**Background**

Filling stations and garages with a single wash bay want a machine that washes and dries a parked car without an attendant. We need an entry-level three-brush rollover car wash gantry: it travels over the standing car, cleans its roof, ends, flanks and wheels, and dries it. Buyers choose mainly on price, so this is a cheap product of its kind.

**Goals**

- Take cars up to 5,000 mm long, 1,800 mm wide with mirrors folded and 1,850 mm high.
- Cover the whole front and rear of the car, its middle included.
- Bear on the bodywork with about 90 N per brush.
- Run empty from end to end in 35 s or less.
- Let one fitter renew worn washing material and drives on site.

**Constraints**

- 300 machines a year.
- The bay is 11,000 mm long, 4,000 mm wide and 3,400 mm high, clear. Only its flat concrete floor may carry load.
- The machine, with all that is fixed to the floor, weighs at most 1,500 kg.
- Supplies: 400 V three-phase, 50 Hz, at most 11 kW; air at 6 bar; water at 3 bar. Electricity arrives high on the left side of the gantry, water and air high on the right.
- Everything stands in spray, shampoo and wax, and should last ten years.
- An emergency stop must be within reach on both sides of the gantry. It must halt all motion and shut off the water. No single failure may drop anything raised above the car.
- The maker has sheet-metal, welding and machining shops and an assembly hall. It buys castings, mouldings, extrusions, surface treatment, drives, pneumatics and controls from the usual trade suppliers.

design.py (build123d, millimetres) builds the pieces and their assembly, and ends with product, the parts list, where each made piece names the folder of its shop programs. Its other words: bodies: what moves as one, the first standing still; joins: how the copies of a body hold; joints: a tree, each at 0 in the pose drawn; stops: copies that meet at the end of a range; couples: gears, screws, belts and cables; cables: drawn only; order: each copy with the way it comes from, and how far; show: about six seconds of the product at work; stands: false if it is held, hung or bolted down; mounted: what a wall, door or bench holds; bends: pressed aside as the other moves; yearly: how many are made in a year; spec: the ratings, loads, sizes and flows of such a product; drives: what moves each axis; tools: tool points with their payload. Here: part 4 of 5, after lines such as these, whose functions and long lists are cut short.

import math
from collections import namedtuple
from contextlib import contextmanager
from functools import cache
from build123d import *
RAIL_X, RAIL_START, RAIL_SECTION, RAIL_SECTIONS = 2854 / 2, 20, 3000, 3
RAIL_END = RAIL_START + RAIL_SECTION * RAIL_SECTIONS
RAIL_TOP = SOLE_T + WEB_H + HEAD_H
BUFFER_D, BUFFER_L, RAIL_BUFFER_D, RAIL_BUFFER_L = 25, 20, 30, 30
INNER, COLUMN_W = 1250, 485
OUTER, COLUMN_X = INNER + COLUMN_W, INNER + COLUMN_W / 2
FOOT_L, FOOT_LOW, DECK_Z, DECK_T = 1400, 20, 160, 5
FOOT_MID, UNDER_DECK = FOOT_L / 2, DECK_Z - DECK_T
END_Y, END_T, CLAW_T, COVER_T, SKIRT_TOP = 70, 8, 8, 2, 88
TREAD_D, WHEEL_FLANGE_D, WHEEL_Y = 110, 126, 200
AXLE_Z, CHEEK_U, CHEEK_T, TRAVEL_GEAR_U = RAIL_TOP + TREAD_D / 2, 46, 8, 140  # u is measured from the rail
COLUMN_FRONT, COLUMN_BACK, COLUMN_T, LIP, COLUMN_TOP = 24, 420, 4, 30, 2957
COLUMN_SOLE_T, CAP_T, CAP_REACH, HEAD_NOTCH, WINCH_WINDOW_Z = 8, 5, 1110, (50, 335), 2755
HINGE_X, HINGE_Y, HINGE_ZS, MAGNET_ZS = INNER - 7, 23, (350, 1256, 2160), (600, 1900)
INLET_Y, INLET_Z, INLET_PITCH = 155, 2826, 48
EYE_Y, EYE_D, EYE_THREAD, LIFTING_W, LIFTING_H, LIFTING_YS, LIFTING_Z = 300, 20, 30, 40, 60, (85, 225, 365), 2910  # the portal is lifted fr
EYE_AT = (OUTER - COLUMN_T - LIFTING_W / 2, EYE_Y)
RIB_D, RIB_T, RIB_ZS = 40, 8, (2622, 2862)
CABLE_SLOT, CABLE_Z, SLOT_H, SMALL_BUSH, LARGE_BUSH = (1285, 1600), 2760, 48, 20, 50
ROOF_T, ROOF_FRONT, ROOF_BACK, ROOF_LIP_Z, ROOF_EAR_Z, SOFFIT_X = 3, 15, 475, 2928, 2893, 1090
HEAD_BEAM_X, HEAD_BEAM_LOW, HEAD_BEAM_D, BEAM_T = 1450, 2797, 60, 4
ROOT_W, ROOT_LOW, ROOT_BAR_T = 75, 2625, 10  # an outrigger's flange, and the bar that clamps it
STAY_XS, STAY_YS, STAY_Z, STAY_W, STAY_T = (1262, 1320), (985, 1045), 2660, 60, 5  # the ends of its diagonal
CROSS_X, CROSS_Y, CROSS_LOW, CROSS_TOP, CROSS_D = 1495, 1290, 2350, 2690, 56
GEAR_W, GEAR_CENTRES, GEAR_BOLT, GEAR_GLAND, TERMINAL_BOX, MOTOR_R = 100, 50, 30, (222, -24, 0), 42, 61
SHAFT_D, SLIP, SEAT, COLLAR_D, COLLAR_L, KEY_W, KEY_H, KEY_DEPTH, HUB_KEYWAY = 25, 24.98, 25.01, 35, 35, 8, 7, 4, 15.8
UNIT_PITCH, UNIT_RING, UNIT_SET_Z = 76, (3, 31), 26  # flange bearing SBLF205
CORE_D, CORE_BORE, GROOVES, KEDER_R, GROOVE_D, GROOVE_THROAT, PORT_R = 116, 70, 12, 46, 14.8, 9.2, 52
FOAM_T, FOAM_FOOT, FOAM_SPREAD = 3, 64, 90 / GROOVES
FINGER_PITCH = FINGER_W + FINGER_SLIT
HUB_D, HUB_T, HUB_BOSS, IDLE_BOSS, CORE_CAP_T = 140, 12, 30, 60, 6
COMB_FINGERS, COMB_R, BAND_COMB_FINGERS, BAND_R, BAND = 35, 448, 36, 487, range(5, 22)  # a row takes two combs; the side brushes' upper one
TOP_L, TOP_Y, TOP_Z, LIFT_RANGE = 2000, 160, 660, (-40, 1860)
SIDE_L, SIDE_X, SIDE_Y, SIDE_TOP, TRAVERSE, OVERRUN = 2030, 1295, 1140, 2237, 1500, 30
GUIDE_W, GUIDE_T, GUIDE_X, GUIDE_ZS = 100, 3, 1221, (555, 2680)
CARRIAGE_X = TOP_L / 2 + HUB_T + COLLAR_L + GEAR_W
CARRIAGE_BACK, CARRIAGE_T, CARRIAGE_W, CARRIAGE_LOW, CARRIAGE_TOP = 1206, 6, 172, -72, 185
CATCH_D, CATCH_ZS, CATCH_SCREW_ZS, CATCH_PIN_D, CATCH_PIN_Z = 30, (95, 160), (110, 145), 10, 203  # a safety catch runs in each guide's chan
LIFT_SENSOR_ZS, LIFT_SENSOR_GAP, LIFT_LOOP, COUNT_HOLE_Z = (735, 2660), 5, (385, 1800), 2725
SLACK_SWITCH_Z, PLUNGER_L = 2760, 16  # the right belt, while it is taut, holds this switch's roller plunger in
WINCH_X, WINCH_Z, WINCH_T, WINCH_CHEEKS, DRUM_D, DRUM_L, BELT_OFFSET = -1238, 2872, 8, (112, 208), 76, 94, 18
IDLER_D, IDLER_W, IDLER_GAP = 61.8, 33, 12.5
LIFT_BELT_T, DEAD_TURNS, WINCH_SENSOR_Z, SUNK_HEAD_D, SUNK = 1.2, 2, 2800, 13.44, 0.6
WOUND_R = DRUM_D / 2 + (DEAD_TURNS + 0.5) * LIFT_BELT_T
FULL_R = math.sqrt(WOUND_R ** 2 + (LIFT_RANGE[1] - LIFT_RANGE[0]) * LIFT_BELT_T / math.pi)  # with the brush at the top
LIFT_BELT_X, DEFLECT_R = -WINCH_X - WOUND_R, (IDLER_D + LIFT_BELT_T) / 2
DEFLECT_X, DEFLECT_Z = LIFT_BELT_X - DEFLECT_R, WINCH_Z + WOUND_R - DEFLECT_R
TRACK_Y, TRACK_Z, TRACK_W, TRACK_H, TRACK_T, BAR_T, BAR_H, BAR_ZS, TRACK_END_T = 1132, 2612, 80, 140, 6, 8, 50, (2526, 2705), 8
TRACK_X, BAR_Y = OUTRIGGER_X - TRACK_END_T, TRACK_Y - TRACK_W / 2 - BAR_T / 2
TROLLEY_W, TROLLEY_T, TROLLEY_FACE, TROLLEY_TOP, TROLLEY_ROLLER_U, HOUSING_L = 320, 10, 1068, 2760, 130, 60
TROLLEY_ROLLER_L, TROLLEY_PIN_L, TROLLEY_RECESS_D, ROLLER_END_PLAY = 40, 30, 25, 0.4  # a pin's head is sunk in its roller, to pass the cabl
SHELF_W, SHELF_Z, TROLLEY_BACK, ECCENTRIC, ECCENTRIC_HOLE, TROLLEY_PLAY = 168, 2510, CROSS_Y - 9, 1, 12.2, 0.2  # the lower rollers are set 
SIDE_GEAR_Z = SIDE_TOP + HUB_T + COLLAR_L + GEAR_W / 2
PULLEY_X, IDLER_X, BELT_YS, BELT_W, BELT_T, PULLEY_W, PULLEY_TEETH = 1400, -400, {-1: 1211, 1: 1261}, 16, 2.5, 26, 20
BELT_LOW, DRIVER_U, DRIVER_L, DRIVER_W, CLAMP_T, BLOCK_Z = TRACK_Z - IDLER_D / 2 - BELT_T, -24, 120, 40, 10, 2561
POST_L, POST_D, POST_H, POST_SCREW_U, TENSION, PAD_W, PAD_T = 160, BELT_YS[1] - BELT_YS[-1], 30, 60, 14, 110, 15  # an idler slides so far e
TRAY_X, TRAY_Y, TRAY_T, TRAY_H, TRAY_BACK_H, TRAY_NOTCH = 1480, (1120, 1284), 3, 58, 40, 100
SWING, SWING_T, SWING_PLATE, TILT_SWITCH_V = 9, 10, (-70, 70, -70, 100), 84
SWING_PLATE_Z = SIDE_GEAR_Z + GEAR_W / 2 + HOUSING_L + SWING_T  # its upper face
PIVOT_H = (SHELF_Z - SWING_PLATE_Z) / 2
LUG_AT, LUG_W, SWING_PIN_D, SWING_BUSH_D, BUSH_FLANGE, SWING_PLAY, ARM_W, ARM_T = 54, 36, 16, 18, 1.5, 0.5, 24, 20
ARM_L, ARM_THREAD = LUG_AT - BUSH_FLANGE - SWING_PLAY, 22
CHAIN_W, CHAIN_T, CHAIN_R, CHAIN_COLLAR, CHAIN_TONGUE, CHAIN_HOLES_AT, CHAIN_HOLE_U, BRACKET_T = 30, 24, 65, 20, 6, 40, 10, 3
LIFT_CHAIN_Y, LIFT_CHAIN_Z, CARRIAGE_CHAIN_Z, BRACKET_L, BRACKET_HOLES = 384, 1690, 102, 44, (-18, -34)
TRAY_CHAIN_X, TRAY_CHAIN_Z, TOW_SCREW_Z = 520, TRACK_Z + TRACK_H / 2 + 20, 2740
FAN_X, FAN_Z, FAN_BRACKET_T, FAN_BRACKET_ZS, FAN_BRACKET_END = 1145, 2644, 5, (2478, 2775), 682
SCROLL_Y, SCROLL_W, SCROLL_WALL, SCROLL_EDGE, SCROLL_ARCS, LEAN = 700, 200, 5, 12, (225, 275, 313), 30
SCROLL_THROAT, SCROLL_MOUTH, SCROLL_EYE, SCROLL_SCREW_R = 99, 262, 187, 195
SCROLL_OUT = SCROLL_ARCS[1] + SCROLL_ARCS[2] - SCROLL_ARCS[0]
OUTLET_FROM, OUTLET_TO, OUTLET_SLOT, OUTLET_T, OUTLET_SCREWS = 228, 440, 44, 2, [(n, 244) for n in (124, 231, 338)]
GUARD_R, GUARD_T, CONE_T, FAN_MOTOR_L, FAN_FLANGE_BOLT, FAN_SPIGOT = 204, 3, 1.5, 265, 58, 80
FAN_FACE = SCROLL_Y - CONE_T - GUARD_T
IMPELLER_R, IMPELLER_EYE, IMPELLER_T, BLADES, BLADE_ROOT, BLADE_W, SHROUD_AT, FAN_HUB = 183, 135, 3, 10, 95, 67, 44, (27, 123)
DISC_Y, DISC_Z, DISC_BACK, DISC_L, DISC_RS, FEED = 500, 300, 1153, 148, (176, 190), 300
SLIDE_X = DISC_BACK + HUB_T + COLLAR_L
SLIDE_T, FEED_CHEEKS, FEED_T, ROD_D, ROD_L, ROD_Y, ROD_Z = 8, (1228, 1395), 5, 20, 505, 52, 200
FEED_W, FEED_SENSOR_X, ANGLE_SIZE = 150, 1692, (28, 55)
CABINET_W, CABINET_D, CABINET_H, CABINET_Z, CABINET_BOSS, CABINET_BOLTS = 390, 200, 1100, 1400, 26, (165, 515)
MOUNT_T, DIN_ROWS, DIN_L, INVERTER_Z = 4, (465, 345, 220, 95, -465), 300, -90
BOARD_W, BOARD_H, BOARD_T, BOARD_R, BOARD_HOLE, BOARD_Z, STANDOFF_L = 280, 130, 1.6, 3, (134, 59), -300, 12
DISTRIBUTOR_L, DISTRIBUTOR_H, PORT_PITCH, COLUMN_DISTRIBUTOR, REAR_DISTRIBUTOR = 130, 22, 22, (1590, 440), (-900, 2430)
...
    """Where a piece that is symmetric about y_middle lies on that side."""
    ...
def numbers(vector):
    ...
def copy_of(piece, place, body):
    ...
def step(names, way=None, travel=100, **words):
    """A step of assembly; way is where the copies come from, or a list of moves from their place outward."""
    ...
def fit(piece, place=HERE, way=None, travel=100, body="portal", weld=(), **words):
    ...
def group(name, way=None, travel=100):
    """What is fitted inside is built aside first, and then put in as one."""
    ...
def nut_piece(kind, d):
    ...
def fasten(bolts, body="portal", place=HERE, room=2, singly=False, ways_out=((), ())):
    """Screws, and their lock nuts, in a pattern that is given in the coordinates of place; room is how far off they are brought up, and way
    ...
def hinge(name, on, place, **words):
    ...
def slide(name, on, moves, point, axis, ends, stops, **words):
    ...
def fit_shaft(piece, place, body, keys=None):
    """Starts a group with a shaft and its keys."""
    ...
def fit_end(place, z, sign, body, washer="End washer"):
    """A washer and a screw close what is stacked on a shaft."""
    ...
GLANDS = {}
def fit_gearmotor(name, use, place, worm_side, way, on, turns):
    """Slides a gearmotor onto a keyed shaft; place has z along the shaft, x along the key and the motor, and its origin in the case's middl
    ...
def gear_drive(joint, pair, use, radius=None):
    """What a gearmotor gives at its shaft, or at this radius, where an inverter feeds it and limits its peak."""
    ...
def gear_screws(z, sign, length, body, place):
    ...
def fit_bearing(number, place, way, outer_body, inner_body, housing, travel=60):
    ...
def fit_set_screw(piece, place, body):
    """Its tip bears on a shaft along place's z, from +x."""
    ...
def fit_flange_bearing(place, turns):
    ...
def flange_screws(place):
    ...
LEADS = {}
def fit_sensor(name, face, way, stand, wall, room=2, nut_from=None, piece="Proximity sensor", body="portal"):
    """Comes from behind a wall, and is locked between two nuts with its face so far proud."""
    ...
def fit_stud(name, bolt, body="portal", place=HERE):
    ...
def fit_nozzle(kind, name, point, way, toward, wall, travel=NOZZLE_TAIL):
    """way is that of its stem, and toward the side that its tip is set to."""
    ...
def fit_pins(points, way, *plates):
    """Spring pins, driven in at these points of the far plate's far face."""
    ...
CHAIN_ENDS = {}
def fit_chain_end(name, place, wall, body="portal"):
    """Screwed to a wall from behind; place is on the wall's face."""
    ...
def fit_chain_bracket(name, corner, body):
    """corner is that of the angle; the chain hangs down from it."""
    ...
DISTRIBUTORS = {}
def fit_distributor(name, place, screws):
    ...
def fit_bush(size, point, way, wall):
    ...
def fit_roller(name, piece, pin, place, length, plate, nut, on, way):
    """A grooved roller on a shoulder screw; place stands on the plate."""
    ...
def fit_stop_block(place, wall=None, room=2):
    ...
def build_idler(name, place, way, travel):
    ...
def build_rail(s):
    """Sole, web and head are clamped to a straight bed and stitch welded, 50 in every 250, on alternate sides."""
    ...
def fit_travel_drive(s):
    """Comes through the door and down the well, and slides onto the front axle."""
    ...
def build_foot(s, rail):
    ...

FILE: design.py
def build_wheel_brush(s):
    side, out = SIDES[s], X * s
    feed, spin, frame = f"{side} feed", f"{side} disc", Pos(0, DISC_Y) * Rot(0, 0, 90 - 90 * s)
    nose = at((s * (FEED_CHEEKS[0] + FEED_T), DISC_Y, ROD_Z), out)
    with group(f"{side} feed guide", Z, 100):
        guide = fit("Feed guide", frame)
        for x, way in zip(FEED_CHEEKS, (out, -out)):
            for y, z in ROD_HOLES:
                JOINS.append([fit("Guide bush", at((s * x, DISC_Y + y, z), way), -way, 18), guide, "press"])
        pair = [copy_of("Cylinder barrel", nose, "portal"), copy_of("Cylinder rod", nose, feed)]
        step(pair, out, 215)
        fit("Cylinder nut", nose * at((0, 0, -FEED_T), -Z), -out, 95)
    fasten(flipped(FEED_BOLTS, s))
    place = at((s * (DISC_BACK + HUB_T), DISC_Y, DISC_Z), out, Z)
    with group(f"{side} wheel brush", -out, 560):
        fit_shaft("Drive stub", place, spin)
        motor = fit_gearmotor(spin, "Disc", place * Pos(0, 0, GEAR_END - GEAR_W / 2), Y, out, feed, spin)
        fit_end(place, GEAR_END, 1, spin)
        fit("Feed plate", frame * Pos(SLIDE_X), -out, 100, feed)
        gear_screws(COLLAR_L - SLIDE_T, 1, 20, feed, place)
        for y, z in ROD_HOLES:
            fit("Feed rod", at((s * SLIDE_X, DISC_Y + y, z), out), out, 20, feed)
        fasten(Bolts("ISO4017", 10, 30, [(s * (SLIDE_X - SLIDE_T), DISC_Y + y, z) for y, z in ROD_HOLES], out), feed)
    fit("Rod nut", at((s * (SLIDE_X - SLIDE_T), DISC_Y, ROD_Z), -out), -out, 12, feed)
    with group(f"{side} disc", -out, 60):
        fit("Wheel brush", place * at((0, 0, -HUB_T), -Z, X), body=spin)
        fit("Brush hub", place, out, 50, spin)
        port_screws(place, spin)
    fit_end(place, -HUB_T - HUB_BOSS, -1, spin)
    slide(feed, "portal", feed, nose.position, -out, (0, FEED), [pair, pair], after={"lift": 900})
    hinge(spin, feed, place)
    DRIVES.append({"joint": feed, "by": pair, "rated": 410, "peak": 480, "speed": 200})  # it draws back at 6 bar, against 170 N of friction; pushed at 4 bar, the brush presses with 150 N
    gear_drive(spin, motor, "Disc")

def build_cabinet():
    back = at((-COLUMN_X, COLUMN_BACK - COLUMN_T, CABINET_Z), -Y, X)
    face = back * Pos(0, 0, CABINET_BOSS + MOUNT_T)
    with group("cabinet", -Y, 420):
        fit("Cabinet", back)
        with group("mounting plate", -Y, 220):
            fit("Mounting plate", back * Pos(0, 0, CABINET_BOSS))
            for v, units in zip(DIN_ROWS, DIN_LAYOUT):
                rail = fit("Mounting rail", face * Pos(0, v), -Y, 20)
                fasten(Bolts("ISO7380", 4, 6, [(k * DIN_SCREW_U, v, 1) for k in SIDES], -Z), place=face)
                for unit, u in zip(units, din_middles(units)):
                    height, depth = DIN_UNITS[unit][1:3]
                    name = fit(unit, face * Pos(u, v), -Y, 20)
                    JOINS.append([name, rail, "snap"])
                    TERMINALS[name] = (point_of(face, (u, v, 0.4 * depth)), height / 2)
            for u in INVERTER_US:
                TERMINALS[fit("Inverter", face * Pos(u, INVERTER_Z), -Y, 20)] = (point_of(face, (u, INVERTER_Z, 40)), 64)
            fasten(Bolts("ISO7380", 4, 8, [(u, INVERTER_Z + k * INVERTER_HOLE, 4) for u in INVERTER_US for k in SIDES], -Z), place=face)
            step([copy_of("Standoff", face * Pos(u, BOARD_Z + v), "portal") for u, v in BOARD_HOLES], -Y, 10)
            fit("Control board", face * Pos(0, BOARD_Z, STANDOFF_L), -Y, 20)
            fasten(Bolts("ISO7045", 3, 6, [(u, BOARD_Z + v, STANDOFF_L + BOARD_T) for u, v in BOARD_HOLES], -Z), place=face)
        fasten(Bolts("ISO4762", 8, 12, [(u, v, 0) for u, v in CABINET_CORNERS], -Z), place=face)
    fasten(CABINET_SCREWS)
    fit("Cabinet lid", back * Pos(0, 0, CABINET_D), -Y, 220)
    fasten(Bolts("ISO7380", 6, 12, [(u, v, CABINET_D + 1.5) for u, v in LID_SCREWS], -Z), place=back)
    for piece, v in zip(("Filter fan", "Outlet filter"), FILTER_VS):
        fit(piece, back * Pos(0, v, CABINET_D + 1.5), -Y, 45)
        fasten(Bolts("TAPPING", 4.2, 13, [(a, v + b, CABINET_D + 6.5) for a, b in FILTER_SCREWS], -Z), place=back)
    handle = back * Pos(*ISOLATOR_AT, CABINET_D + 1.5)
    fit("Isolator handle", handle, -Y, 110)
    fasten(Bolts("TAPPING", 4.2, 13, [(u, v, 5) for u, v in HANDLE_SCREWS], -Z), place=handle)


DOSING_FACE = at((COLUMN_X, DOSING_Y, DOSING_Z), -Y, X)


def build_dosing():
    with group("dosing panel", -Y, 400):
        fit("Dosing panel", DOSING_FACE)
        for piece, (u, v), half in FLUID_UNITS:
            fit(piece, DOSING_FACE * Pos(u, v), -Y, 20)
            fasten(Bolts("TAPPING", 4.8, 16, [(u + k * half, v, 5) for k in SIDES], -Z), place=DOSING_FACE)
    fasten(DOSING_SCREWS)
    shelf = fit("Can shelf", HERE, -Y, 400)
    fasten(SHELF_SCREWS)
    for k in SIDES:
        JOINS.append([fit("Chemical can", Pos(COLUMN_X + k * 97, 295, SHELF_TOP), [Z * 45, -Y * 420]), shelf, "rests"])


def build_tower(s, rail):
    side, out = SIDES[s], X * s
    deck = build_foot(s, rail)
    with group(f"{side} column weldment", Z, 300):
        shell = fit(f"{side.title()} column")
        sole = fit("Column sole", HERE if s > 0 else at((0, 0, 2 * DECK_Z + COLUMN_SOLE_T), -Z, -X), -Z, 20, weld=[shell])
        for z in RIB_ZS:
            fit("Column rib", Pos(s * COLUMN_X, COLUMN_BACK - COLUMN_T, z), Z, COLUMN_TOP - z + 10, weld=[shell])
        fit("Column cap", HERE if s > 0 else at((0, 0, 2 * COLUMN_TOP - CAP_T), -Z, -X), Z, 20, weld=[shell])
    fit_pins([(s * x, y, UNDER_DECK) for x, y in SOLE_PINS], Z, sole, deck)
    for bolts in (COLUMN_BOLTS, *COLUMN_PLUGS):
        fasten(flipped(bolts, s))
    fit_travel_drive(s)
    # This sensor sees a feed rod's tail; until it does, the portal does not travel and the top brush does not come down.
    fit_sensor(f"{side} feed back", (s * FEED_SENSOR_X, DISC_Y - ROD_Y - ROD_D / 2 - 4, ROD_Z), Y, DISC_Y - ROD_Y - ROD_D / 2 - 4 - COLUMN_BACK, COLUMN_T)
    fit("Edge guard", Pos(s * sum(CABLE_SLOT) / 2, COLUMN_BACK, CABLE_Z), in_place="threaded")  # a strip that is pushed onto the edge bit by bit
    fit_stud(f"{side} column", flipped(EARTH_STUD, s))
    fit_bush("Large", (s * HOOD_CABLE_HOLE[0], COLUMN_BACK, HOOD_CABLE_HOLE[1]), -Y, shell)
    for y, z in [RINSE_HOLE] if s > 0 else [LIFT_LOOP, (WINCH_SENSOR_Y, COUNT_HOLE_Z)]:
        fit_bush("Large" if s > 0 else "Small", (s * INNER, y, z), out, shell)
    fit("Lifting bar", Pos(s * EYE_AT[0]), [-out * 60, -Y * 450])
    fasten(flipped(LIFTING_BOLTS, s))
    fit("Eye bolt", Pos(s * EYE_AT[0], EYE_Y, COLUMN_TOP), Z, EYE_THREAD + 3)
    build_wheel_brush(s)
    with group(f"{side} inlet", out, 20):
        fit("Inlet plate", Pos(s * (OUTER + COVER_T / 2) - COVER_T / 2, INLET_Y, INLET_Z))
        for k in SIDES:
            hole = at((s * (OUTER + COVER_T), INLET_Y + k * INLET_PITCH / 2, INLET_Z), out)
            fit("Gland", hole, out, 14)
            fit("Gland nut", hole * at((0, 0, -COVER_T), -Z), -out, 12)
    fasten(flipped(INLET_SCREWS, s))
    if s > 0:
        fit_distributor("column", at((COLUMN_DISTRIBUTOR[0], COLUMN_BACK - COLUMN_T, COLUMN_DISTRIBUTOR[1]), -Y, X), COLUMN_DISTRIBUTOR_SCREWS)
    build_dosing() if s > 0 else build_cabinet()
    return shell


def fit_column(s):
    """Shampoo nozzles, light barrier and stop button."""
    side, out = SIDES[s], X * s
    # The low nozzle sprays past the wheel brush onto sill and flank, the high one down into the top brush, and the rear one into the side brush.
    for k, ((y, z), toward) in enumerate(zip(SHAMPOO_AT, (Z - 2 * Y, -Z))):
        fit_nozzle("Shampoo", f"{side} shampoo {k}", (s * INNER, y, z), -out, toward, COLUMN_T, LIP)
    fit_nozzle("Shampoo", f"{side} shampoo 2", (s * BRUSH_NOZZLE_AT[0], COLUMN_BACK, BRUSH_NOZZLE_AT[1]), Y, -out - 4 * Z, COLUMN_T)
    fit_sensor(f"{side} barrier", (s * (INNER - 6), *BARRIER_AT), -out, 6, COLUMN_T, LIP, piece="Light barrier")
    wall = at((-OUTER, *LEFT_BUTTON_AT), out) if s < 0 else at((RIGHT_BUTTON_AT[0], COLUMN_BACK, RIGHT_BUTTON_AT[1]), Y)
    fit("Stop button", wall, way_of(wall), 50)
    fit("Button nut", wall * at((0, 0, -COLUMN_T), -Z), -way_of(wall), 45)
    side_way = -Z if s < 0 else X
    LEADS[f"{side} stop"] = (point_of(wall, (0, 0, -32)) + side_way * 11, side_way)


def join_head_beam(s):
    fit_pins([(s * x, COLUMN_BACK - PIN_L / 2, z) for x, z in BEAM_PINS], Y, HEAD_BEAM, COLUMNS[s])
    fasten(flipped(HEAD_BEAM_BOLTS, s))


def build_winch():
    place = at((WINCH_X, TOP_Y, WINCH_Z), Y, -X)
    seat = place * at((0, 0, WINCH_FRONT + UNIT_RING[1]), -Z, X)
    with group("winch", X, 450):
        bracket = fit("Winch bracket")
        fit("Winch cheek", Pos(WINCH_X, WINCH_CHEEKS[1], WINCH_Z), -Z, 20, weld=[bracket])
        pair = fit_gearmotor("lift", "Lift", place * Pos(0, 0, WINCH_GEAR + GEAR_W / 2), -Z, Y, "portal", "winch")
        gear_screws(WINCH_GEAR - WINCH_T, 1, 20, "portal", place)
        fit("Winch drum", place, X, 150, "winch")
        with group("winch shaft", -Y, 260):
            fit_shaft("Winch shaft", place, "winch")
        fit_end(place, WINCH_GEAR + GEAR_W, 1, "winch")
        fit_set_screw("Set screw M6x8", place * Pos(0, 0, DRUM_SET_Z) * Rot(0, 0, 180), "winch")
        fit_flange_bearing(seat, "winch")
        flange_screws(seat)
        fit_end(place, WINCH_FRONT, -1, "winch", "Counting disc")
        fasten(Bolts("ISO10642", 6, 12, [(0, SUNK - DRUM_D / 2, k * BELT_OFFSET) for k in SIDES], Y), "winch", place)  # the belts' ends under their heads are left out
        fit_sensor("lift count", (WINCH_X, WINCH_SENSOR_Y, WINCH_Z - 52), Z, WINCH_Z - 52 - WINCH_SENSOR_Z, WINCH_T, nut_from=[-Y * 60])
    fasten(WINCH_CAP_SCREWS)
    hinge("winch", "portal", place)
    # The belts wind on themselves, so their radius grows from WOUND_R to FULL_R; the ratio is that at the foot of the lift
    COUPLES.append({"follows": "winch", "drive": "lift", "ratio": -round(math.degrees(1 / WOUND_R), 3), "cable": True})
    gear_drive("lift", pair, "Lift", FULL_R)


def build_head():
    build_winch()
    fit("Soffit", HERE, -Y, 450)
    fasten(SOFFIT_BACK_SCREWS)
    fit("Roof", HERE, Z, 80)
    for bolts in (ROOF_BOLTS, flipped(ROOF_BOLTS, -1), ROOF_SCREWS, WINCH_ROOF_SCREWS, SOFFIT_FRONT_SCREWS, EAR_SCREWS):
        fasten(bolts)
    place = at((DEFLECT_X, TOP_Y + BELT_OFFSET, DEFLECT_Z), Y)
    with group("deflector unit", -Z, 150):
        fit("Deflector bracket")
        build_idler("deflector", place, -Z, 70)
        for k, spacer in zip(SIDES, ("Short idler spacer", "Long idler spacer")):
            fit(spacer, place * at((0, 0, k * IDLER_W / 2), Z * k), -Z, 50)
        # This bolt, like those of the other idlers, is tightened to 25 N m only, for the sleeve between the bearings.
        fasten(Bolts("ISO4017", 12, 120, [(0, 0, DEFLECT_LEGS[0])], Z, DEFLECT_LEGS[1] - DEFLECT_LEGS[0]), place=place)
    fasten(DEFLECT_SCREWS)
    COUPLES.append({"follows": "deflector", "drive": "lift", "ratio": -round(math.degrees(1 / DEFLECT_R), 3), "cable": True})
    for s in SIDES:  # the two fans of rinse water meet over the car's middle, 1450 high and 1600 ahead of the doors
        fit_nozzle("Rinse", f"{SIDES[s]} rinse", (s * RINSE_AT[0], ROOF_FRONT, RINSE_AT[1]), -Y, X * -5 * s - 6 * Z, ROOF_T)


def fit_foam(kind, place, body):
    """Two staggered rows of combs are glued to each keder with hot melt; the strips then slide into the core from its z = 0 end."""
    axis, (length, upper) = way_of(place), {"Top": (TOP_L, "Comb"), "Side": (SIDE_L, "Band comb")}[kind]
    for number, angle in enumerate(GROOVE_ANGLES, 1):
        with group(f"{body} strip {number}", -axis, length + 10):
            strip = fit(f"{kind} keder", place * Rot(0, 0, angle), body=body)
            for hand, start in ((1, 0.4), (-1, 0.4 + FINGER_PITCH / 2)):
                row = place * Rot(0, 0, angle + hand * FOAM_SPREAD)
                combs = [copy_of(piece, row * Pos(0, 0, start + z) * Rot(90, 0, 0), body) for piece, z in (("Comb", 0), (upper, COMB_FINGERS * FINGER_PITCH))]
                step(combs, way_of(row, Y * hand), 10)
                JOINS.extend([name, strip, "glue"] for name in combs)


def port_screws(place, body, kind="ISO4017", length=25, z=0):
    """Beside a gearmotor they have hexagon heads, so that a spanner frees the core for new foam."""
    fasten(Bolts(kind, 6, length, [(u, v, z) for u, v in ring(PORT_R, 6)], -Z), body, place)


def fit_lugs(pivot, plate, body):
    """Two lugs across pivot's y; they stand on the plate that lies toward its -z."""
    return [fit("Swing lug", pivot * Rot(0, 0, 90 - 90 * k), way_of(pivot), 20, body, [plate]) for k in SIDES]


def fit_swing_bushes(pivot, lugs, body):
    for k, lug in zip(SIDES, lugs):
        JOINS.append([fit("Swing bush", pivot * at((0, k * LUG_AT, 0), Y * k), way_of(pivot, Y * -k), SWING_T + 4, body), lug, "press"])


def fit_swing_pins(pivot, body):
    for k in SIDES:
        fit("Swing pin", pivot * at((0, k * ARM_L, 0), Y * k), way_of(pivot, Y * k), 36, body)


def build_side_brush(s):
    side = SIDES[s]
    trolley, cross, hanger, spin = (f"{side} {name}" for name in ("trolley", "cross", "hanger", "brush"))
    place, frame, seat = at((s * SIDE_X, SIDE_Y, SIDE_TOP + HUB_T), Z, X * -s), Pos(s * SIDE_X), Pos(s * SIDE_X, SIDE_Y, SWING_PLATE_Z)
    lower = seat * Pos(0, 0, PIVOT_H)
    upper = lower * at((0, 0, 0), -Z, Y)
    with group(trolley, [-Z * 12, X * -s * 900, -Z * 400]):
        fit_shaft("Hanging stub", place, spin)
        fit("Brush hub", place, -Z, 50, spin)
        fit_end(place, -HUB_T - HUB_BOSS, -1, spin)
        with group(f"{side} foam", -Z, 60):
            foot = place * Pos(0, 0, -HUB_T - SIDE_L)
            fit("Side core", foot, body=spin)
            fit_foam("Side", foot, spin)
            fit("Core cap", foot, -Z, 10, spin)
            port_screws(foot * Rot(180, 0, 0), spin, "ISO4762", 20, CORE_CAP_T)
        port_screws(place, spin)
        motor = fit_gearmotor(spin, "Brush", place * Pos(0, 0, GEAR_END - GEAR_W / 2), Y, Z, hanger, spin)
        with group(f"{side} housing", Z, 70):
            housing = fit("Hanger housing", place * Pos(0, 0, GEAR_END), body=hanger)
            fit_bearing(6205, place * Pos(0, 0, GEAR_END), -Z, hanger, spin, housing, 20)
            fit("Bearing sleeve", place * Pos(0, 0, GEAR_END + 15), Z, 50, spin)
            fit_bearing(6205, place * Pos(0, 0, GEAR_END + HOUSING_L - 15), Z, hanger, spin, housing, 20)
        gear_screws(GEAR_END + 10, -1, 25, hanger, place)
        fit_end(place, GEAR_END + HOUSING_L, 1, spin)
        with group(f"{side} swing plate", Z, 60):
            plate = fit("Swing plate", seat, body=hanger)
            lower_lugs = fit_lugs(lower, plate, hanger)
            fit_sensor(f"{side} tilt", point_of(seat, (0, TILT_SWITCH_V, 6)), Z, 6, SWING_T, piece="Tilt switch", body=hanger)
        fasten(Bolts("ISO7380", 8, 20, [(u, v, 0) for u, v in CROSSWISE], -Z), hanger, seat)
        fit_swing_bushes(lower, lower_lugs, hanger)
        fit("Swing cross", lower, Z, 60, cross)
        fit_swing_pins(lower, cross)
        springs = [fit("Swing spring", seat * Pos(u, v), Z, 70, hanger) for u, v in SPRINGS]
        with group(f"{side} trolley plate", Z, 70):
            shelf = fit("Trolley", frame, body=trolley)
            upper_lugs = fit_lugs(upper, shelf, trolley)
            fit_swing_bushes(upper, upper_lugs, trolley)
            fit_stud(trolley, flipped(TROLLEY_STUD, s), trolley, frame)
            foot = Pos(s * (SIDE_X + DRIVER_U), BELT_YS[s], SHELF_Z + TROLLEY_T)
            DRIVERS[s] = fit("Belt driver", foot, Z, 20, trolley)
            fasten(Bolts("ISO4762", 8, 25, [(u, v, -TROLLEY_T) for u, v in DRIVER_HOLES], Z), trolley, foot)
        fit_swing_pins(upper, cross)
        rollers = [at((s * SIDE_X + u, TROLLEY_FACE, z), Y, X) for u, z in TROLLEY_ROLLERS]
        for k in (0, 2):  # the lower rollers run clear until the brush is pushed
            fit_roller(f"{side} trolley roller {k + 1}", "Trolley roller", "Eccentric roller pin", rollers[k], TROLLEY_ROLLER_L, TROLLEY_T, ("ISO4035", 12), trolley, -Z)
    for k in (1, 3):  # the upper ones carry the weight
        wheel = fit_roller(name := f"{side} trolley roller {k + 1}", "Trolley roller", "Trolley roller pin", rollers[k], TROLLEY_ROLLER_L, TROLLEY_T, ("ISO4035", 12), trolley, Z)
        COUPLES.append({"follows": name, "drive": f"{side} traverse", "friction": True, "between": [wheel, "Track bar-2"]})
    # Parked, the foam leans on the column and the foot; the brush has its whole swing out in the bay.
    words = {"range": [-SWING, SWING], "holds_by": [springs[0], shelf], "after": {"lift": 1750, f"{side} traverse": 1100}}
    hinge(cross, trolley, lower * at((0, 0, 0), X), **words)
    hinge(hanger, cross, lower * at((0, 0, 0), Y), **words)
    for k, lower_lug, upper_lug in zip(SIDES, lower_lugs, upper_lugs[::-1]):
        STOPS.extend([{"joint": cross, "at": k * SWING, "between": [lower_lug, shelf]}, {"joint": hanger, "at": k * SWING, "between": [plate, upper_lug]}])
    BENDS.extend([spring, shelf] for spring in springs)
    hinge(spin, hanger, place)
    gear_drive(spin, motor, "Brush")


def fit_outrigger(s):
    with group(f"{SIDES[s]} outrigger", X * s, 400):
        fit(f"{SIDES[s].title()} outrigger")
        fit("Outrigger stay", HERE if s > 0 else at((0, 0, 2 * STAY_Z), -Z, -X), X * -s, 20)
        fasten(flipped(STAY_TIP_BOLT, s))
    fit("Root bar", turned_round(s, COLUMN_BACK + BEAM_T + ROOT_BAR_T / 2), Y, 20)
    fasten(flipped(OUTRIGGER_BOLTS, s))
    fasten(flipped(STAY_FOOT_BOLT, s), ways_out=([Y * 30, -Z * 250, X * s * 600], [X * s * 80, -Y * 450]))


def fit_traverse_idler(s):
    """Its bolt passes through a spacer, the post and the web; two more clamp the post in its slots."""
    side, front = SIDES[s], CROSS_Y - POST_D if s < 0 else CROSS_Y + BEAM_T
    seat, post = at((s * IDLER_X, BELT_YS[s], TRACK_Z), Y), at((s * IDLER_X, front, TRACK_Z), Y, X)
    fit("Idler post", post, Y * s, 60)
    fasten(Bolts("ISO4017", 10, 25, [(u, v, POST_D + BEAM_T if s < 0 else -BEAM_T) for u, v in POST_SCREWS], Z * s), place=post)
    fit("Short idler spacer", seat * Pos(0, 0, IDLER_W / 2), -Y, 20)
    idler = build_idler(f"{side} idler", seat, -Y, 20)
    grip = IDLER_W + IDLER_GAP + POST_D + BEAM_T
    fit("Washer M12", seat * Pos(0, 0, grip - IDLER_W / 2), Y, 10)
    fasten(Bolts("ISO4017", 12, 120, [(0, 0, -IDLER_W / 2)], Z, grip + 2.5), place=seat)
    return idler


def build_traverse():
    fit_outrigger(-1)
    with group("track", Z, 300):
        beam = fit("Track beam", Pos(0, TRACK_Y, TRACK_Z))
        fasten(BAR_SCREWS)
        for z in (BAR_ZS[0] + BAR_H / 2, BAR_ZS[1] - BAR_H / 2):
            fit("Track bar", Pos(0, BAR_Y, z), -Y, 30, weld=[beam])
        for s in SIDES:
            fit("Track end", Pos(s * TRACK_X, TRACK_Y, TRACK_Z) * Rot(0, 0, 90 - 90 * s), X * s, 30, weld=[beam])
    fasten(flipped(TRACK_BOLTS, -1), room=50, singly=True)
    fit_outrigger(1)
    fasten(TRACK_BOLTS, room=50, singly=True)
    buffers = {-1: [fit_stop_block(place) for place in TRAVERSE_BLOCKS[-1]]}
    for s in SIDES:
        build_side_brush(s)
    wheels = {}
    with group("crossmember", Y, 200):
        fit("Crossmember")
        buffers[1] = [fit_stop_block(place, BEAM_T) for place in TRAVERSE_BLOCKS[1]]
        for name, (x, z) in TRAVERSE_SENSORS.items():
            fit_sensor(name, (x, CROSS_Y - 5, z), -Y, 5, BEAM_T)
        fit_distributor("rear", at((REAR_DISTRIBUTOR[0], CROSS_Y + BEAM_T, REAR_DISTRIBUTOR[1]), Y, -X), REAR_DISTRIBUTOR_SCREWS)
        for s, side in SIDES.items():
            name, place = f"{side} pulley", at((s * PULLEY_X, CROSS_Y, TRACK_Z), Y, X * -s)
            keys = SHAFTS["Pulley shaft"][1]
            fit("Drive pad", place * Pos(0, 0, BEAM_T), Y, 60)
            with group(name, Y, 130):
                fit_shaft("Pulley shaft", place, name, keys[2:])
                motor = fit_gearmotor(f"{side} traverse", "Traverse", place * Pos(0, 0, PULLEY_GEAR + GEAR_W / 2), -Z, Y, "portal", name)
                fit_end(place, PULLEY_GEAR + GEAR_W, 1, name)
            gear_screws(0, 1, 35, "portal", place)
            if s < 0:
                fit("Pulley spacer", place * Pos(0, 0, PULLEY_FRONT + PULLEY_W), -Y, 90, name)
            fit("Key 18", place * Pos(0, 0, keys[s > 0][0]), X * -s, 10, name)
            pulley = fit("Belt pulley", place * Pos(0, 0, BELT_YS[s] - CROSS_Y), -Y, 90, name)
            if s > 0:
                fit("Pulley spacer", place * Pos(0, 0, PULLEY_FRONT), -Y, 80, name)
            fit_end(place, PULLEY_FRONT, -1, name)
            hinge(name, "portal", place)
            wheels[s] = pulley, fit_traverse_idler(s)
            gear_drive(f"{side} traverse", motor, "Traverse", 10 * PULLEY_TEETH / math.tau)
            for k, x in enumerate(WAX_XS):  # these stand over the car, and spray down behind the crossmember
                fit_nozzle("Wax", f"{side} wax {k}", (s * x, WAX_Y, CROSS_TOP - BEAM_T), -Z, Y, BEAM_T)
    for s, side in SIDES.items():
        fasten(flipped(CROSS_BOLTS, s))
        belt = fit("Toothed belt", Pos(s * (PULLEY_X + IDLER_X) / 2, BELT_YS[s], TRACK_Z), in_place="threaded")
        seat = Pos(s * (SIDE_X + DRIVER_U), BELT_YS[s], BELT_LOW)
        fit("Traverse clamp", seat, [Z * 10, Y * -s * 40, Z * 200], body=f"{side} trolley")
        fasten(Bolts("ISO7380", 4, 16, [(u, v, CLAMP_T) for u, v in CLAMP_HOLES], -Z), f"{side} trolley", seat, room=140)
        slide(f"{side} traverse", "portal", f"{side} trolley", (s * SIDE_X, BAR_Y, TRACK_Z), X * -s, (-OVERRUN, TRAVERSE), [[DRIVERS[s], buffer] for buffer in buffers[s]])
        COUPLES.extend([{"follows": f"{side} pulley", "drive": f"{side} traverse", "ratio": s * 360 / (10 * PULLEY_TEETH), "cable": True},
                        {"follows": f"{side} idler", "drive": f"{side} pulley", "belt": belt, "between": [wheels[s][1], wheels[s][0]]}])
    with group("tray", Z, 120):
        fit("Cable tray")
        for s, side in SIDES.items():
            fit_chain_end(f"{side} tray", at((s * TRAY_CHAIN_X, TRAY_Y[1] - TRAY_T, TRAY_CHAIN_Z), -Y, X * -s), TRAY_T)
    fasten(TRAY_SCREWS)
    for s, side in SIDES.items():
        with group(f"{side} tow arm", Z, 100):
            fit("Tow arm", Pos(s * SIDE_X), body=f"{side} trolley")
            fit_chain_end(f"{side} trolley", at((s * SIDE_X, TOW_Y, TRAY_CHAIN_Z), -Y, X * -s), BRACKET_T, f"{side} trolley")
        fasten(TOW_SCREWS, f"{side} trolley", Pos(s * SIDE_X))

def build_top_brush():
    ends = {s: at((s * (TOP_L / 2 + HUB_T), TOP_Y, TOP_Z), X * s, Z) for s in SIDES}
    frames = {s: Pos(0, TOP_Y, TOP_Z) * Rot(0, 0, 90 - 90 * s) for s in SIDES}
    rollers = {}
    with group("top brush", -Y, 800):
        start = at((-TOP_L / 2, TOP_Y, TOP_Z), X, Z)
        fit("Top core", start, body="top brush")
        fit_foam("Top", start, "top brush")
        for s, stub, boss in ((-1, "Drive stub", "Brush hub"), (1, "Idle stub", "Idle hub")):
            with group(f"{SIDES[s]} stub", X * s, 60):
                spindle = fit_shaft(stub, ends[s], "top brush")
                fit(boss, ends[s], X * -s, 110, "top brush")
                fit_end(ends[s], -HUB_T - HUB_BOSS, -1, "top brush")
            port_screws(ends[s], "top brush", "ISO4017" if s < 0 else "ISO4762")
        motor = fit_gearmotor("top brush", "Brush", ends[-1] * Pos(0, 0, GEAR_END - GEAR_W / 2), -Y, -X, "carriages", "top brush")
        fit_end(ends[-1], GEAR_END, 1, "top brush")
        with group("idle bearing", X, 60):
            housing = fit("Idle housing", ends[1], body="carriages")
            fit_bearing(6205, ends[1] * Pos(0, 0, IDLE_BEARING), X, "carriages", "top brush", housing)
        fit_end(ends[1], IDLE_BEARING + 15, 1, "top brush")
        fit("Outer ring spacer", ends[1] * Pos(0, 0, IDLE_BEARING + 15), X, 40, "carriages")
        for s, side in SIDES.items():
            fit("Carriage", frames[s], X * s, 30, "carriages")
            gear_screws(GEAR_END + CARRIAGE_T, -1, 20 if s < 0 else 16, "carriages", ends[s])
            fit("Safety catch" if s < 0 else "Plain safety catch", frames[s], X * s, 30, "carriages")
            fasten(CATCH_SCREWS, "carriages", frames[s])
            if s < 0:
                fit_stud("carriages", CARRIAGE_STUD, "carriages", frames[s])
                fit_chain_bracket("carriages", at((BRACKET_T + CARRIAGE_T - CARRIAGE_BACK, CARRIAGE_CHAIN_Y, TOP_Z + CARRIAGE_CHAIN_Z), -Z, -X), "carriages")
                fasten(CARRIAGE_CHAIN_SCREWS, "carriages", frames[s])
            for k, (y, z) in enumerate(LIFT_ROLLERS):
                seat = at((s * CARRIAGE_BACK, TOP_Y + y, TOP_Z + z), X * s)
                rollers[k] = fit_roller(f"{side} lift roller {k + 1}", "Lift roller" if s < 0 else "Floating roller", "Lift roller pin", seat, 30, CARRIAGE_T, ("ISO4032", 10), "carriages", X * s)
            fit("Lift guide", Pos(0, TOP_Y) * Rot(0, 0, 90 - 90 * s), Z, 320)
    for s in SIDES:
        fasten(flipped(GUIDE_BOLTS, s), room=LIP - 12, ways_out=([X * -s * 40, -Y * 500], []))
        buffers = [fit_stop_block(place, COLUMN_T, LIP) for place in lift_blocks(s)]
    face = CARRIAGE_BACK + CATCH_D + LIFT_SENSOR_GAP
    for k, z in enumerate(LIFT_SENSOR_ZS):  # deep in the channel, they see only the safety catch, 20 before each buffer
        fit_sensor(f"lift {k}", (-face, TOP_Y, z), X, INNER - GUIDE_T - face, GUIDE_T + COLUMN_T, LIP, [X * 80] if k else [X * 10, -Z * 200])
    # No chain reaches the right carriage, so its belt is watched from the column. The switch is set 8 into the belt's line; the belt's slight bend is left out
    face = LIFT_BELT_X + LIFT_BELT_T / 2 + PLUNGER_L
    fit_sensor("right slack", (face, TOP_Y + BELT_OFFSET, SLACK_SWITCH_Z), -X, INNER - face, COLUMN_T, LIP + PLUNGER_L, piece="Slack switch")
    fit_chain_bracket("column", Pos(-INNER, LIFT_CHAIN_Y, LIFT_CHAIN_Z), "portal")
    fasten(WALL_CHAIN_SCREWS)
    # Near the top, the tips of the foam are bent aside by the soffit and the head beam; they are drawn stiff, as when spinning
    slide("lift", "portal", "carriages", (0, TOP_Y, TOP_Z), Z, LIFT_RANGE, [[rollers[2], buffers[0]], [rollers[3], buffers[1]]])
    hinge("top brush", "carriages", at((0, TOP_Y, TOP_Z), X))
    gear_drive("top brush", motor, "Brush")


def build_fan(s):
    side = SIDES[s]
    name, place = f"{side} fan", at((s * FAN_X, FAN_FACE, FAN_Z), Y, -X)
    blows = Vector(-s * math.sin(math.radians(LEAN)), 0, -math.cos(math.radians(LEAN)))
    volute = at((s * FAN_X, SCROLL_Y + SCROLL_W / 2, FAN_Z), Y * -s, blows.cross(Y * -s))
    ports = [point_of(volute, (u, v, 0)) - Y * SCROLL_W / 2 for u, v in SCROLL_SCREWS]
    fit(f"{side.title()} fan bracket", HERE, X * -s, 60)
    fasten(flipped(FAN_BRACKET_BOLTS, s), room=LIP)
    fit(f"{side.title()} brace", HERE, X * s, 20)
    fasten(flipped(BRACE_FOOT_BOLTS, s))
    fasten(flipped(BRACE_TOP_BOLT, s))
    with group(name, [X * -s * 200, -Z * 60]):
        pair = [copy_of(f"{side.title()} fan motor", place, "portal"), copy_of(f"{side.title()} fan rotor", place, name)]
        step(pair)
        fit("Inlet guard", place, Y, 130)
        fasten(Bolts("ISO4017", 8, 25, [(u, v, -12) for u, v in FAN_FLANGE_HOLES], Z, 12 + GUARD_T), place=place, singly=True)
        fit("Inlet cone", place * Pos(0, 0, GUARD_T), Y, 130)
        fit("Key 63", place * Pos(1.5, 0, sum(FAN_HUB) / 2), -X, 10, name)
        with group(f"{side} impeller", Y, 110):
            boss = fit("Impeller hub", place, body=name)
            disc = fit("Impeller disc", place * Pos(0, 0, DISC_AT), Y, 20, name, [boss])
            blades = [fit("Impeller blade", place * Pos(0, 0, SHROUD_AT + IMPELLER_T) * Rot(0, 0, 360 * k / BLADES), -Y, 20, name, [disc]) for k in range(BLADES)]
            fit("Impeller shroud", place * Pos(0, 0, SHROUD_AT), -Y, 30, name, blades)
        fit_end(place, FAN_HUB[1], 1, name)
        with group(f"{side} scroll", Y, 140):
            scroll = fit("Scroll", volute)
            for k in SIDES:
                inward = way_of(volute, Z * -k)
                for u, v in SCROLL_SCREWS + OUTLET_SCREWS:
                    leave = [blows * 60] if (u, v) in OUTLET_SCREWS else [way_of(volute, (-u / 2, -v / 2, 0)), -inward * 60]
                    JOINS.append([fit("Insert nut", volute * at((u, v, k * (SCROLL_W / 2 - SCROLL_WALL)), Z * k), [inward * 15, *leave]), scroll, "press"])
        fasten(Bolts("ISO7380", 5, 12, [tuple(p - Y * (CONE_T + GUARD_T)) for p in ports], Y))
        fit("Scroll cover", place * Pos(0, 0, GUARD_T + CONE_T + SCROLL_W), Y, 10)
        fasten(Bolts("ISO7380", 5, 8, [tuple(p + Y * (SCROLL_W + COVER_T)) for p in ports], -Y))
        with group(f"{side} outlet", blows, 50):
            middle = volute * Pos((SCROLL_OUT + SCROLL_THROAT) / 2)
            cheek = fit("Outlet cheek", volute * Pos(SCROLL_OUT))
            faces = [fit("Outlet face", middle * Rot(0, turn, 0), way_of(volute, -X), 20, weld=[cheek]) for turn in (0, 180)]
            fit("Outlet cheek", volute * Pos(SCROLL_THROAT - OUTLET_T), way_of(volute, -X), 20, weld=faces)
        for k in SIDES:
            fasten(Bolts("ISO7380", 5, 8, [(n, d, k * (SCROLL_W / 2 + OUTLET_T)) for n, d in OUTLET_SCREWS], Z * -k), place=volute)
    fasten(flipped(FAN_FOOT_BOLTS, s))
    GLANDS[name] = ("portal", point_of(place, FAN_GLAND), Z)
    hinge(name, "portal", place)
    DRIVES.append({"joint": name, "by": pair, "rated": 9.8, "peak": 25, "speed": 17400})


def fit_hood(s):
    fit("Hood", Pos(s * (HOOD_SCREWS[0].at[0][0] + HOOD_SCREWS[0].at[1][0]) / 2), Y, 500)
    for bolts in HOOD_SCREWS:
        fasten(flipped(bolts, s))


def build_doors(s):
    side, out, door = SIDES[s], X * s, f"{SIDES[s]} door"
    fit("Head panel", Pos((s - 1) * COLUMN_X), -Y, 60)
    for bolts in PANEL_SCREWS:
        fasten(flipped(bolts, s))
    magnets = [fit("Door magnet", at((s * (OUTER - 18), COLUMN_FRONT, z), -Y), -Y, 14) for z in MAGNET_ZS]
    for z in MAGNET_ZS:
        fit(nut_piece("ISO7040", 6), at((s * (OUTER - 18), COLUMN_FRONT + COLUMN_T, z), Y), [Y * 20, -out * 40, -Y * 60])
    with group(door, -Y, 80):
        leaf = fit(f"{side.title()} door", body=door)
        for z in HINGE_ZS:
            place = at((s * HINGE_X, HINGE_Y, z), Z * s, out)
            pair = [copy_of("Door leaf", place, door), copy_of("Frame leaf", place, "portal")]
            step(pair, -out, 10)
        fasten(flipped(HINGE_DOOR_SCREWS, s), door)
    fasten(flipped(HINGE_FRAME_SCREWS, s))
    hinge(door, "portal", at((s * HINGE_X, HINGE_Y, HINGE_ZS[1]), Z * -s), range=[0, 90], holds_by=[magnets[0], leaf])
    STOPS.extend([{"joint": door, "at": 0, "between": [magnets[0], leaf]}, {"joint": door, "at": 90, "between": pair}])


def close_foot(s):
    """On the rails: the claws, and the covers over them."""
    for rear in (0, 1):
        ahead, y = (Y, FOOT_L - END_Y + CLAW_T / 2) if rear else (-Y, END_Y - CLAW_T / 2)
        for k in SIDES:
            fit("Claw", Pos(s * RAIL_X, y) * Rot(0, 0, 90 - 90 * k), [X * k * 20, ahead * 90])
        fasten(Bolts("ISO4017", 8, 16, [(s * RAIL_X + k * u, y + ahead.Y * CLAW_T / 2, z) for k in SIDES for u, z in CLAW_HOLES], -ahead))
        fit("Right toe cover" if (s > 0) != rear else "Left toe cover", turned_round(1 - 2 * rear, FOOT_MID), ahead, 80)
    for x, way in FOOT_FLANKS:
        fit("Skirt", Pos(s * (x + way.X * COVER_T / 2) - COVER_T / 2), way * -s, 10)
    for bolts in TOE_SCREWS + SKIRT_SCREWS:
        fasten(flipped(bolts, s))


RAIL_BUFFERS, FOOT_ENDS, DRIVERS, TERMINALS, COLUMNS, BENDS = {}, {}, {}, {}, {}, []
FIRST_RAILS = {s: build_rail(s) for s in SIDES}
with group("portal", Z, 150):
    with group("left tower"):
        COLUMNS[-1] = build_tower(-1, FIRST_RAILS[-1])
    HEAD_BEAM = fit("Head beam", HERE, Y, 50)
    fasten(TIE_BOLTS)
    join_head_beam(-1)
    with group("right tower", X, 400):
        COLUMNS[1] = build_tower(1, FIRST_RAILS[1])
    join_head_beam(1)
    build_head()
    for s in SIDES:
        build_fan(s)
    build_top_brush()
    for s in SIDES:
        fit_column(s)
        fit_hood(s)
    build_traverse()
    for s in SIDES:
        build_doors(s)
for s in SIDES:
    close_foot(s)
TRAVEL_RANGE = (RAIL_START + RAIL_BUFFER_L - END_Y, RAIL_END - RAIL_BUFFER_L - FOOT_L + END_Y)
slide("travel", "rails", "portal", (0, FOOT_MID, RAIL_TOP), Y, TRAVEL_RANGE, [[FOOT_ENDS[1, rear], RAIL_BUFFERS[1, rear]] for rear in (0, 1)])


# ---------------------------------------------------------------- belts, cables and hoses

# Fixed runs are tied to the frame every 300, and on both sides of each moving loop; the ties are left out
CABLES = []
POWER, SIGNAL, TUBE = (9, "black rubber"), (5, "#3a3d40 plastic"), (6, "#2a5fd0 plastic")  # 4G1.5, 4 x 0.34, tube 6 x 4
WATER_TUBE, RINSE_TUBE, MULTICORE, EARTH = (8, TUBE[1]), (12, TUBE[1]), (10, SIGNAL[1]), (4, "#8fbf20 plastic")  # tubes 8 x 6 and 12 x 9, 12 x 0.75, 6 mm2
MAINS, WIRE, CONTROL = (12, "black rubber"), (4, "black plastic"), (3, "#1c3fa8 plastic")  # 5G4, and the cabinet's 400 V and 24 V looms
HYBRID = (12, "black rubber")  # 4G1.5 with a pair for the brake and three screened ones for an encoder
CHAIN = (22, "black plastic")  # an energy chain; its links are left out


def lay(kind, *way):
    """A cable through corners, which are rounded; a body's name says what carries the corners after it, and a number gives the next corner's radius."""
    (d, finish), body, corners, radii = kind, "portal", [], {}
    for item in way:
        if isinstance(item, str):
            body = item
        elif isinstance(item, (int, float)):
            radii[len(corners)] = item
        else:
            corners.append((body, Vector(item)))
    legs = [b - a for (_, a), (_, b) in zip(corners, corners[1:])]
    room = [leg.length * (0.98 if k in (0, len(legs) - 1) else 0.49) for k, leg in enumerate(legs)]
    through = [(*corners[0], legs[0])]
    for k, ((body, corner), a, b) in enumerate(zip(corners[1:], legs, legs[1:])):
        reach = min(radii.get(k + 1, 4.2 * d) * math.tan(math.radians(a.get_angle(b)) / 2), room[k], room[k + 1])
        through += [(body, corner - a.normalized() * reach, a), (body, corner + b.normalized() * reach, b)] if reach > 0.1 else [(body, corner, a)]
    through.append((*corners[-1], legs[-1]))
    CABLES.append({"d": d, "finish": finish, "through": [[body, numbers(point), numbers(leg.normalized())] for body, point, leg in through]})


def into(end, straight):
    """The last two corners of a way that ends in a gland or socket."""
    point, way = end[-2:]
    return point + way * straight, point


# Lift belts of polyester webbing 25 x 1.2, breaking at 10 kN: one hangs from the drum, and the other crosses the bay to the deflector.
# Each ends in a sewn eye on a safety catch's pin; the eyes are left out
BELT, BELT_END, CROSSING_Z = (LIFT_BELT_T, "black rubber"), TOP_Z + CATCH_PIN_Z + CATCH_PIN_D / 2, WINCH_Z + WOUND_R
lay(BELT, "winch", (-LIFT_BELT_X, TOP_Y - BELT_OFFSET, WINCH_Z), "carriages", (-LIFT_BELT_X, TOP_Y - BELT_OFFSET, BELT_END))
lay(BELT, "winch", (WINCH_X, TOP_Y + BELT_OFFSET, CROSSING_Z), "deflector", (DEFLECT_X, TOP_Y + BELT_OFFSET, CROSSING_Z))
lay(BELT, "deflector", (LIFT_BELT_X, TOP_Y + BELT_OFFSET, DEFLECT_Z), "carriages", (LIFT_BELT_X, TOP_Y + BELT_OFFSET, BELT_END))
for s, side in SIDES.items():  # the steel cords of each toothed belt, from its pulley to its clamp
    cord = (BELT_YS[s], BELT_LOW + BELT_T + 0.6)
    lay((1, "steel"), f"{side} pulley", (s * (PULLEY_X - 10), *cord), f"{side} trolley", (s * (SIDE_X + DRIVER_U + DRIVER_L / 2), *cord))

# Each cable has its own entry of the cabinet and its own lane in x, counted from the outer wall.
LANE_Y, LANES = COLUMN_BACK - COLUMN_T - ENTRY_AT, [u - COLUMN_X for u in ENTRY_US[1:-1]]
TERMINAL_Z, BEAM_Y, BEAM_LANES = DIN_ROWS[0] + DIN_UNITS["Terminal row"][1] / 2, COLUMN_BACK + 20, [HEAD_BEAM_LOW + 142 - 11 * k for k in range(11)]
OUTER_WALL, INNER_WALL, BEHIND = OUTER - COLUMN_T - 16, INNER + COLUMN_T + 34, CROSS_Y + 90


def up(lane, z):
    return (LANES[lane], LANE_Y, CABINET_Z + TERMINAL_Z), (LANES[lane], LANE_Y, z)


def down(lane, z):
    return (LANES[lane], LANE_Y, CABINET_Z - TERMINAL_Z), (LANES[lane], LANE_Y, z)


def beam_end(x, level):
    """From inside a column, through its slot and up into the head beam."""
    z = BEAM_LANES[level]
    return (x, LANE_Y, CABLE_Z), (x, COLUMN_BACK + 85, CABLE_Z), (x, COLUMN_BACK + 85, z), (x - math.copysign(130, x), BEAM_Y, z)


def across(lane, level):
    """From the cabinet to the top of the right column."""
    return up(lane, 0)[0], *beam_end(LANES[lane], level), *beam_end(-LANES[lane], level)[::-1]


def down_right(lane, y, z):
    """On from there, along the right column's outer wall."""
    return (-LANES[lane], LANE_Y, 2350), (OUTER_WALL, y, 2150), (OUTER_WALL, y, z)


def rearward(lane, y, z):
    """From the cabinet to the top of the crossmember."""
    return *up(lane, CABLE_Z), (LANES[lane], y, CABLE_Z), (LANES[lane] + 150, y, CROSS_TOP + z)


def port(name, number):
    """A distributor's socket."""
    place = DISTRIBUTORS[name]
    return point_of(place, (*PORTS[number], DISTRIBUTOR_H + 10)), way_of(place)


def trunk(name):
    place = DISTRIBUTORS[name]
    return point_of(place, (DISTRIBUTOR_L / 2, 0, DISTRIBUTOR_H / 2)), way_of(place, X)


def chained(fixed, moving, straight, across=0):
    """From a fixed chain end round the bend to a moving one; the bend's middle lies so far from the moving end, and the cable so far off the chain's middle."""
    start, end, way = point_of(CHAIN_ENDS[fixed], (0, across, 0)), point_of(CHAIN_ENDS[moving], (0, across, 0)), way_of(CHAIN_ENDS[moving], -X)
    turn = end + way * (straight + CHAIN_R)
    return start, CHAIN_R, start + way * (turn - start).dot(way), CHAIN_R, turn, moving, end


def behind(chain_end, distance, across):
    """A point beyond a chain end's tongue."""
    return point_of(CHAIN_ENDS[chain_end], (distance, across, 0))


INLETS = {(s, k): (s * (OUTER + COVER_T + 14), INLET_Y + k * INLET_PITCH / 2, INLET_Z) for s in SIDES for k in SIDES}
lay(MAINS, *up(0, 2500), (-1670, INLETS[-1, 1][1], 2680), (-1670, *INLETS[-1, 1][1:]), INLETS[-1, 1])
lay(MULTICORE, *up(16, 2250), (LANES[16] - 60, 250, 2350), (-1670, INLETS[-1, -1][1], 2600), (-1670, *INLETS[-1, -1][1:]), INLETS[-1, -1])
lay(SIGNAL, *up(1, 2500), (LANES[1], WINCH_SENSOR_Y, COUNT_HOLE_Z), *into(LEADS["lift count"], LEADS["lift count"][0].Z - COUNT_HOLE_Z))
lay(POWER, *up(2, GLANDS["lift"][1].Z), *into(GLANDS["lift"], GLANDS["lift"][1].X - LANES[2]))
lay(POWER, *up(17, CABLE_Z), (LANES[17], GLANDS["left fan"][1].Y, CABLE_Z), (LANES[17] + 90, GLANDS["left fan"][1].Y, CABLE_Z + 90), *into(GLANDS["left fan"], 81))

# To the rear: a trunk to the crossmember's distributor, the traverse motors, and a chain in the tray to each side brush.
lay(MULTICORE, *up(3, CABLE_Z), (LANES[3], BEHIND, CABLE_Z), (LANES[3], BEHIND, REAR_DISTRIBUTOR[1]), (-1200, BEHIND, REAR_DISTRIBUTOR[1]), *into(trunk("rear"), 90))
for k, name in zip((4, 1, 0), TRAVERSE_SENSORS):
    lay(SIGNAL, *into(port("rear", k), BEHIND - port("rear", k)[0].Y)[::-1], (LEADS[name][0].X, BEHIND, REAR_DISTRIBUTOR[1] + 8 * k + 16), *into(LEADS[name], BEHIND - LEADS[name][0].Y))
for s, side in SIDES.items():
    gland, y, z = GLANDS[f"{side} traverse"][1], CROSS_Y + 22, 20 - 13 * (s > 0)
    lay(HYBRID, *rearward(4 + (s > 0), y, z), (gland.X - s * (240 if s > 0 else -20), y, CROSS_TOP + z), (gland.X - s * (150 if s > 0 else 110), BEHIND, CROSS_TOP + 30), (gland.X - s * 110, *tuple(gland)[1:]), gland)
    fixed, trolley, hanger, y, z, front = f"{side} tray", f"{side} trolley", f"{side} hanger", CROSS_Y + 10, 16 - 10 * (s > 0), TROLLEY_FACE - 28
    lay(CHAIN, *chained(fixed, trolley, OVERRUN + 10))

    def towed(across, u):
        """Over the tray's back wall, through the chain, and down before the trolley; u is how far inward of its middle."""
        entry, x = behind(fixed, 130, across), s * (SIDE_X - u)
        return ((entry.X - s * 90, y, CROSS_TOP + 70 + across), (entry.X - s * 40, entry.Y - 10, CROSS_TOP + 70 + across), entry, *chained(fixed, trolley, OVERRUN + 10, across),
                behind(trolley, CHAIN_HOLES_AT + u, across), (x, TOW_Y - CHAIN_T / 2, TROLLEY_TOP + 24), (x, front, TROLLEY_TOP + 24), (x, front, SHELF_Z - 45), hanger)

    gland, tail = GLANDS[f"{side} brush"][1], LEADS[f"{side} tilt"][0]
    over = towed(5, 75)[0]  # the left cable comes from the other side, and turns round behind this point
    rise = [(160, y, CROSS_TOP + z)] if s > 0 else [(over[0] - 220, y, CROSS_TOP + z), (over[0] - 140, y, over[2]), (over[0] - 75, y + 75, over[2]), (over[0], y + 75, over[2])]
    lay(POWER, *rearward(6 + (s > 0), y, z), *rise, *towed(5, 75), (gland.X - s * 50, gland.Y, gland.Z + 80), *into(GLANDS[f"{side} brush"], 50))
    lay(SIGNAL, *into(port("rear", 3 - (s > 0)), BEHIND - port("rear", 0)[0].Y)[::-1], (s * 180, BEHIND, CROSS_TOP - 20), (s * 180, BEHIND, CROSS_TOP + 64), *towed(-6, 55),
        (tail.X + s * 85, front, tail.Z - 28), (tail.X + s * 85, tail.Y, tail.Z - 28), *into(LEADS[f"{side} tilt"], 28))
    stud = LEADS[trolley][0]
    lay(EARTH, trolley, *into(LEADS[trolley], 24)[::-1], (stud.X, stud.Y - 24, SWING_PLATE_Z - 25), hanger, (stud.X, SIDE_Y - 24, SWING_PLATE_Z - 35), (stud.X, SIDE_Y - 24, SIDE_GEAR_Z + TERMINAL_BOX))

# Across the head beam to the right column.
lay(POWER, *across(10, 0), *down_right(10, 150, 400), *into(GLANDS["right travel"], 91))
STUDS = {s: LEADS[f"{side} column"][0] for s, side in SIDES.items()}
lay(EARTH, *up(12, STUDS[-1].Z), STUDS[-1])
lay(EARTH, STUDS[-1], (LANES[12], LANE_Y, STUDS[-1].Z + 40), *across(12, 2)[1:], (-LANES[12], LANE_Y, STUDS[1].Z), STUDS[1])
lay(MULTICORE, *across(13, 3), *down_right(13, 360, COLUMN_DISTRIBUTOR[1] + 150), *into(trunk("column"), OUTER_WALL - trunk("column")[0].X))
lay(SIGNAL, *across(9, 6), *down_right(9, LEADS["right stop"][0].Y, RIGHT_BUTTON_AT[1]), LEADS["right stop"][0])
lay(SIGNAL, *across(8, 10), (-LANES[8], LANE_Y - 100, CABLE_Z), *into(LEADS["right slack"], 100))
lay(POWER, up(15, 0)[0], *beam_end(LANES[15], 5), (FAN_X - 130, BEAM_Y, BEAM_LANES[5]), *into(GLANDS["right fan"], BEAM_LANES[5] - GLANDS["right fan"][1].Z))


def to_disc(s):
    """Through the column's back, and in a loop under the hood to the sliding wheel brush."""
    x, z, top = s * HOOD_CABLE_HOLE[0], HOOD_CABLE_HOLE[1] + 12, DISC_Z + 300
    return ((x, COLUMN_BACK + 45, z), (x + s * 90, COLUMN_BACK + 45, z), f"{SIDES[s]} feed", (x + s * 220, COLUMN_BACK + 45, z), (x + s * 220, DISC_Y, top),
            *into(GLANDS[f"{SIDES[s]} disc"], top - GLANDS[f"{SIDES[s]} disc"][1].Z))


def panel_point(piece, u, v, depth, number=0):
    """A point on a unit of the dosing panel, measured from the unit's middle."""
    u0, v0 = [place for name, place, _ in FLUID_UNITS if name == piece][number]
    return point_of(DOSING_FACE, (u0 + u, v0 + v, depth))


lay(POWER, *across(11, 1), *down_right(11, 330, HOOD_CABLE_HOLE[1] + 12), (HOOD_CABLE_HOLE[0], 330, HOOD_CABLE_HOLE[1] + 12), *to_disc(1))

# From the cabinet's lower entries.
lay(POWER, *down(2, 520), (GLANDS["left travel"][1].X, GLANDS["left travel"][1].Y, 420), GLANDS["left travel"][1])
lay(POWER, *down(12, HOOD_CABLE_HOLE[1] + 12), *to_disc(-1))
lay(SIGNAL, *down(0, 790), *into(LEADS["left stop"], LEADS["left stop"][0].Z - 790))
lay(SIGNAL, *down(15, LIFT_SENSOR_ZS[0]), *into(LEADS["lift 0"], 70))
lay(SIGNAL, *down(16, 770), (-INNER_WALL + 3, TOP_Y + 30, 790), (-INNER_WALL + 3, TOP_Y, 1000), *into(LEADS["lift 1"], 24))
LIFT_CHAIN_STRAIGHT = 20 - LIFT_RANGE[0]
lay(CHAIN, *chained("column", "carriages", LIFT_CHAIN_STRAIGHT))


def lifted(lane, across, shift):
    """Up beside the cabinet, out through the inner wall, and through the chain to the left carriage."""
    (y, z), entry, x = (LIFT_LOOP[0] + shift, LIFT_LOOP[1]), behind("column", 75, across), 8 - INNER_WALL
    return (*down(lane, 790), (x, y - 100, 790), (x, y - 100, z - 200), (x - 10, y, z), (entry.X, y, z), entry, *chained("column", "carriages", LIFT_CHAIN_STRAIGHT, across))


# On the carriage both cables turn toward the bay, clear of the winch and the upper stop block.
CHAIN_EXIT, MOTOR_ENTRY = behind("carriages", 100, 5), into(GLANDS["top brush"], 70)
lay(POWER, *lifted(17, 5, 3), CHAIN_EXIT, *[(MOTOR_ENTRY[0].X, CHAIN_EXIT.Y, p.Z) for p in (CHAIN_EXIT, MOTOR_ENTRY[0])], *MOTOR_ENTRY)
SLACK_LEAD = (Vector(5 - LIFT_BELT_X, TOP_Y - 0.5, TOP_Z + CATCH_PIN_Z), Y)
lay(SIGNAL, *lifted(13, -6, -5), behind("carriages", CATCH_PIN_Z - CARRIAGE_CHAIN_Z + CHAIN_HOLES_AT, -6), *into(SLACK_LEAD, CHAIN_EXIT.Y - SLACK_LEAD[0].Y))
STRAP = Vector(GEAR_W / 2 - CARRIAGE_X - TERMINAL_BOX, TOP_Y + 30, TOP_Z + 135)
lay(EARTH, "carriages", *into((STRAP, -X), 16)[::-1], *into(LEADS["carriages"], 16))
UNDER, REAR_HOLE_Y = AXLE_Z + CHEEK_CABLE_HOLE[1], FOOT_L - WHEEL_Y - CHEEK_CABLE_HOLE[0]


def lead(s, lane, number):
    """A sensor's cable begins at the cabinet on the left, and at the column's distributor on the right."""
    return down(lane, 420) if s < 0 else into(port("column", number), 45)[::-1]
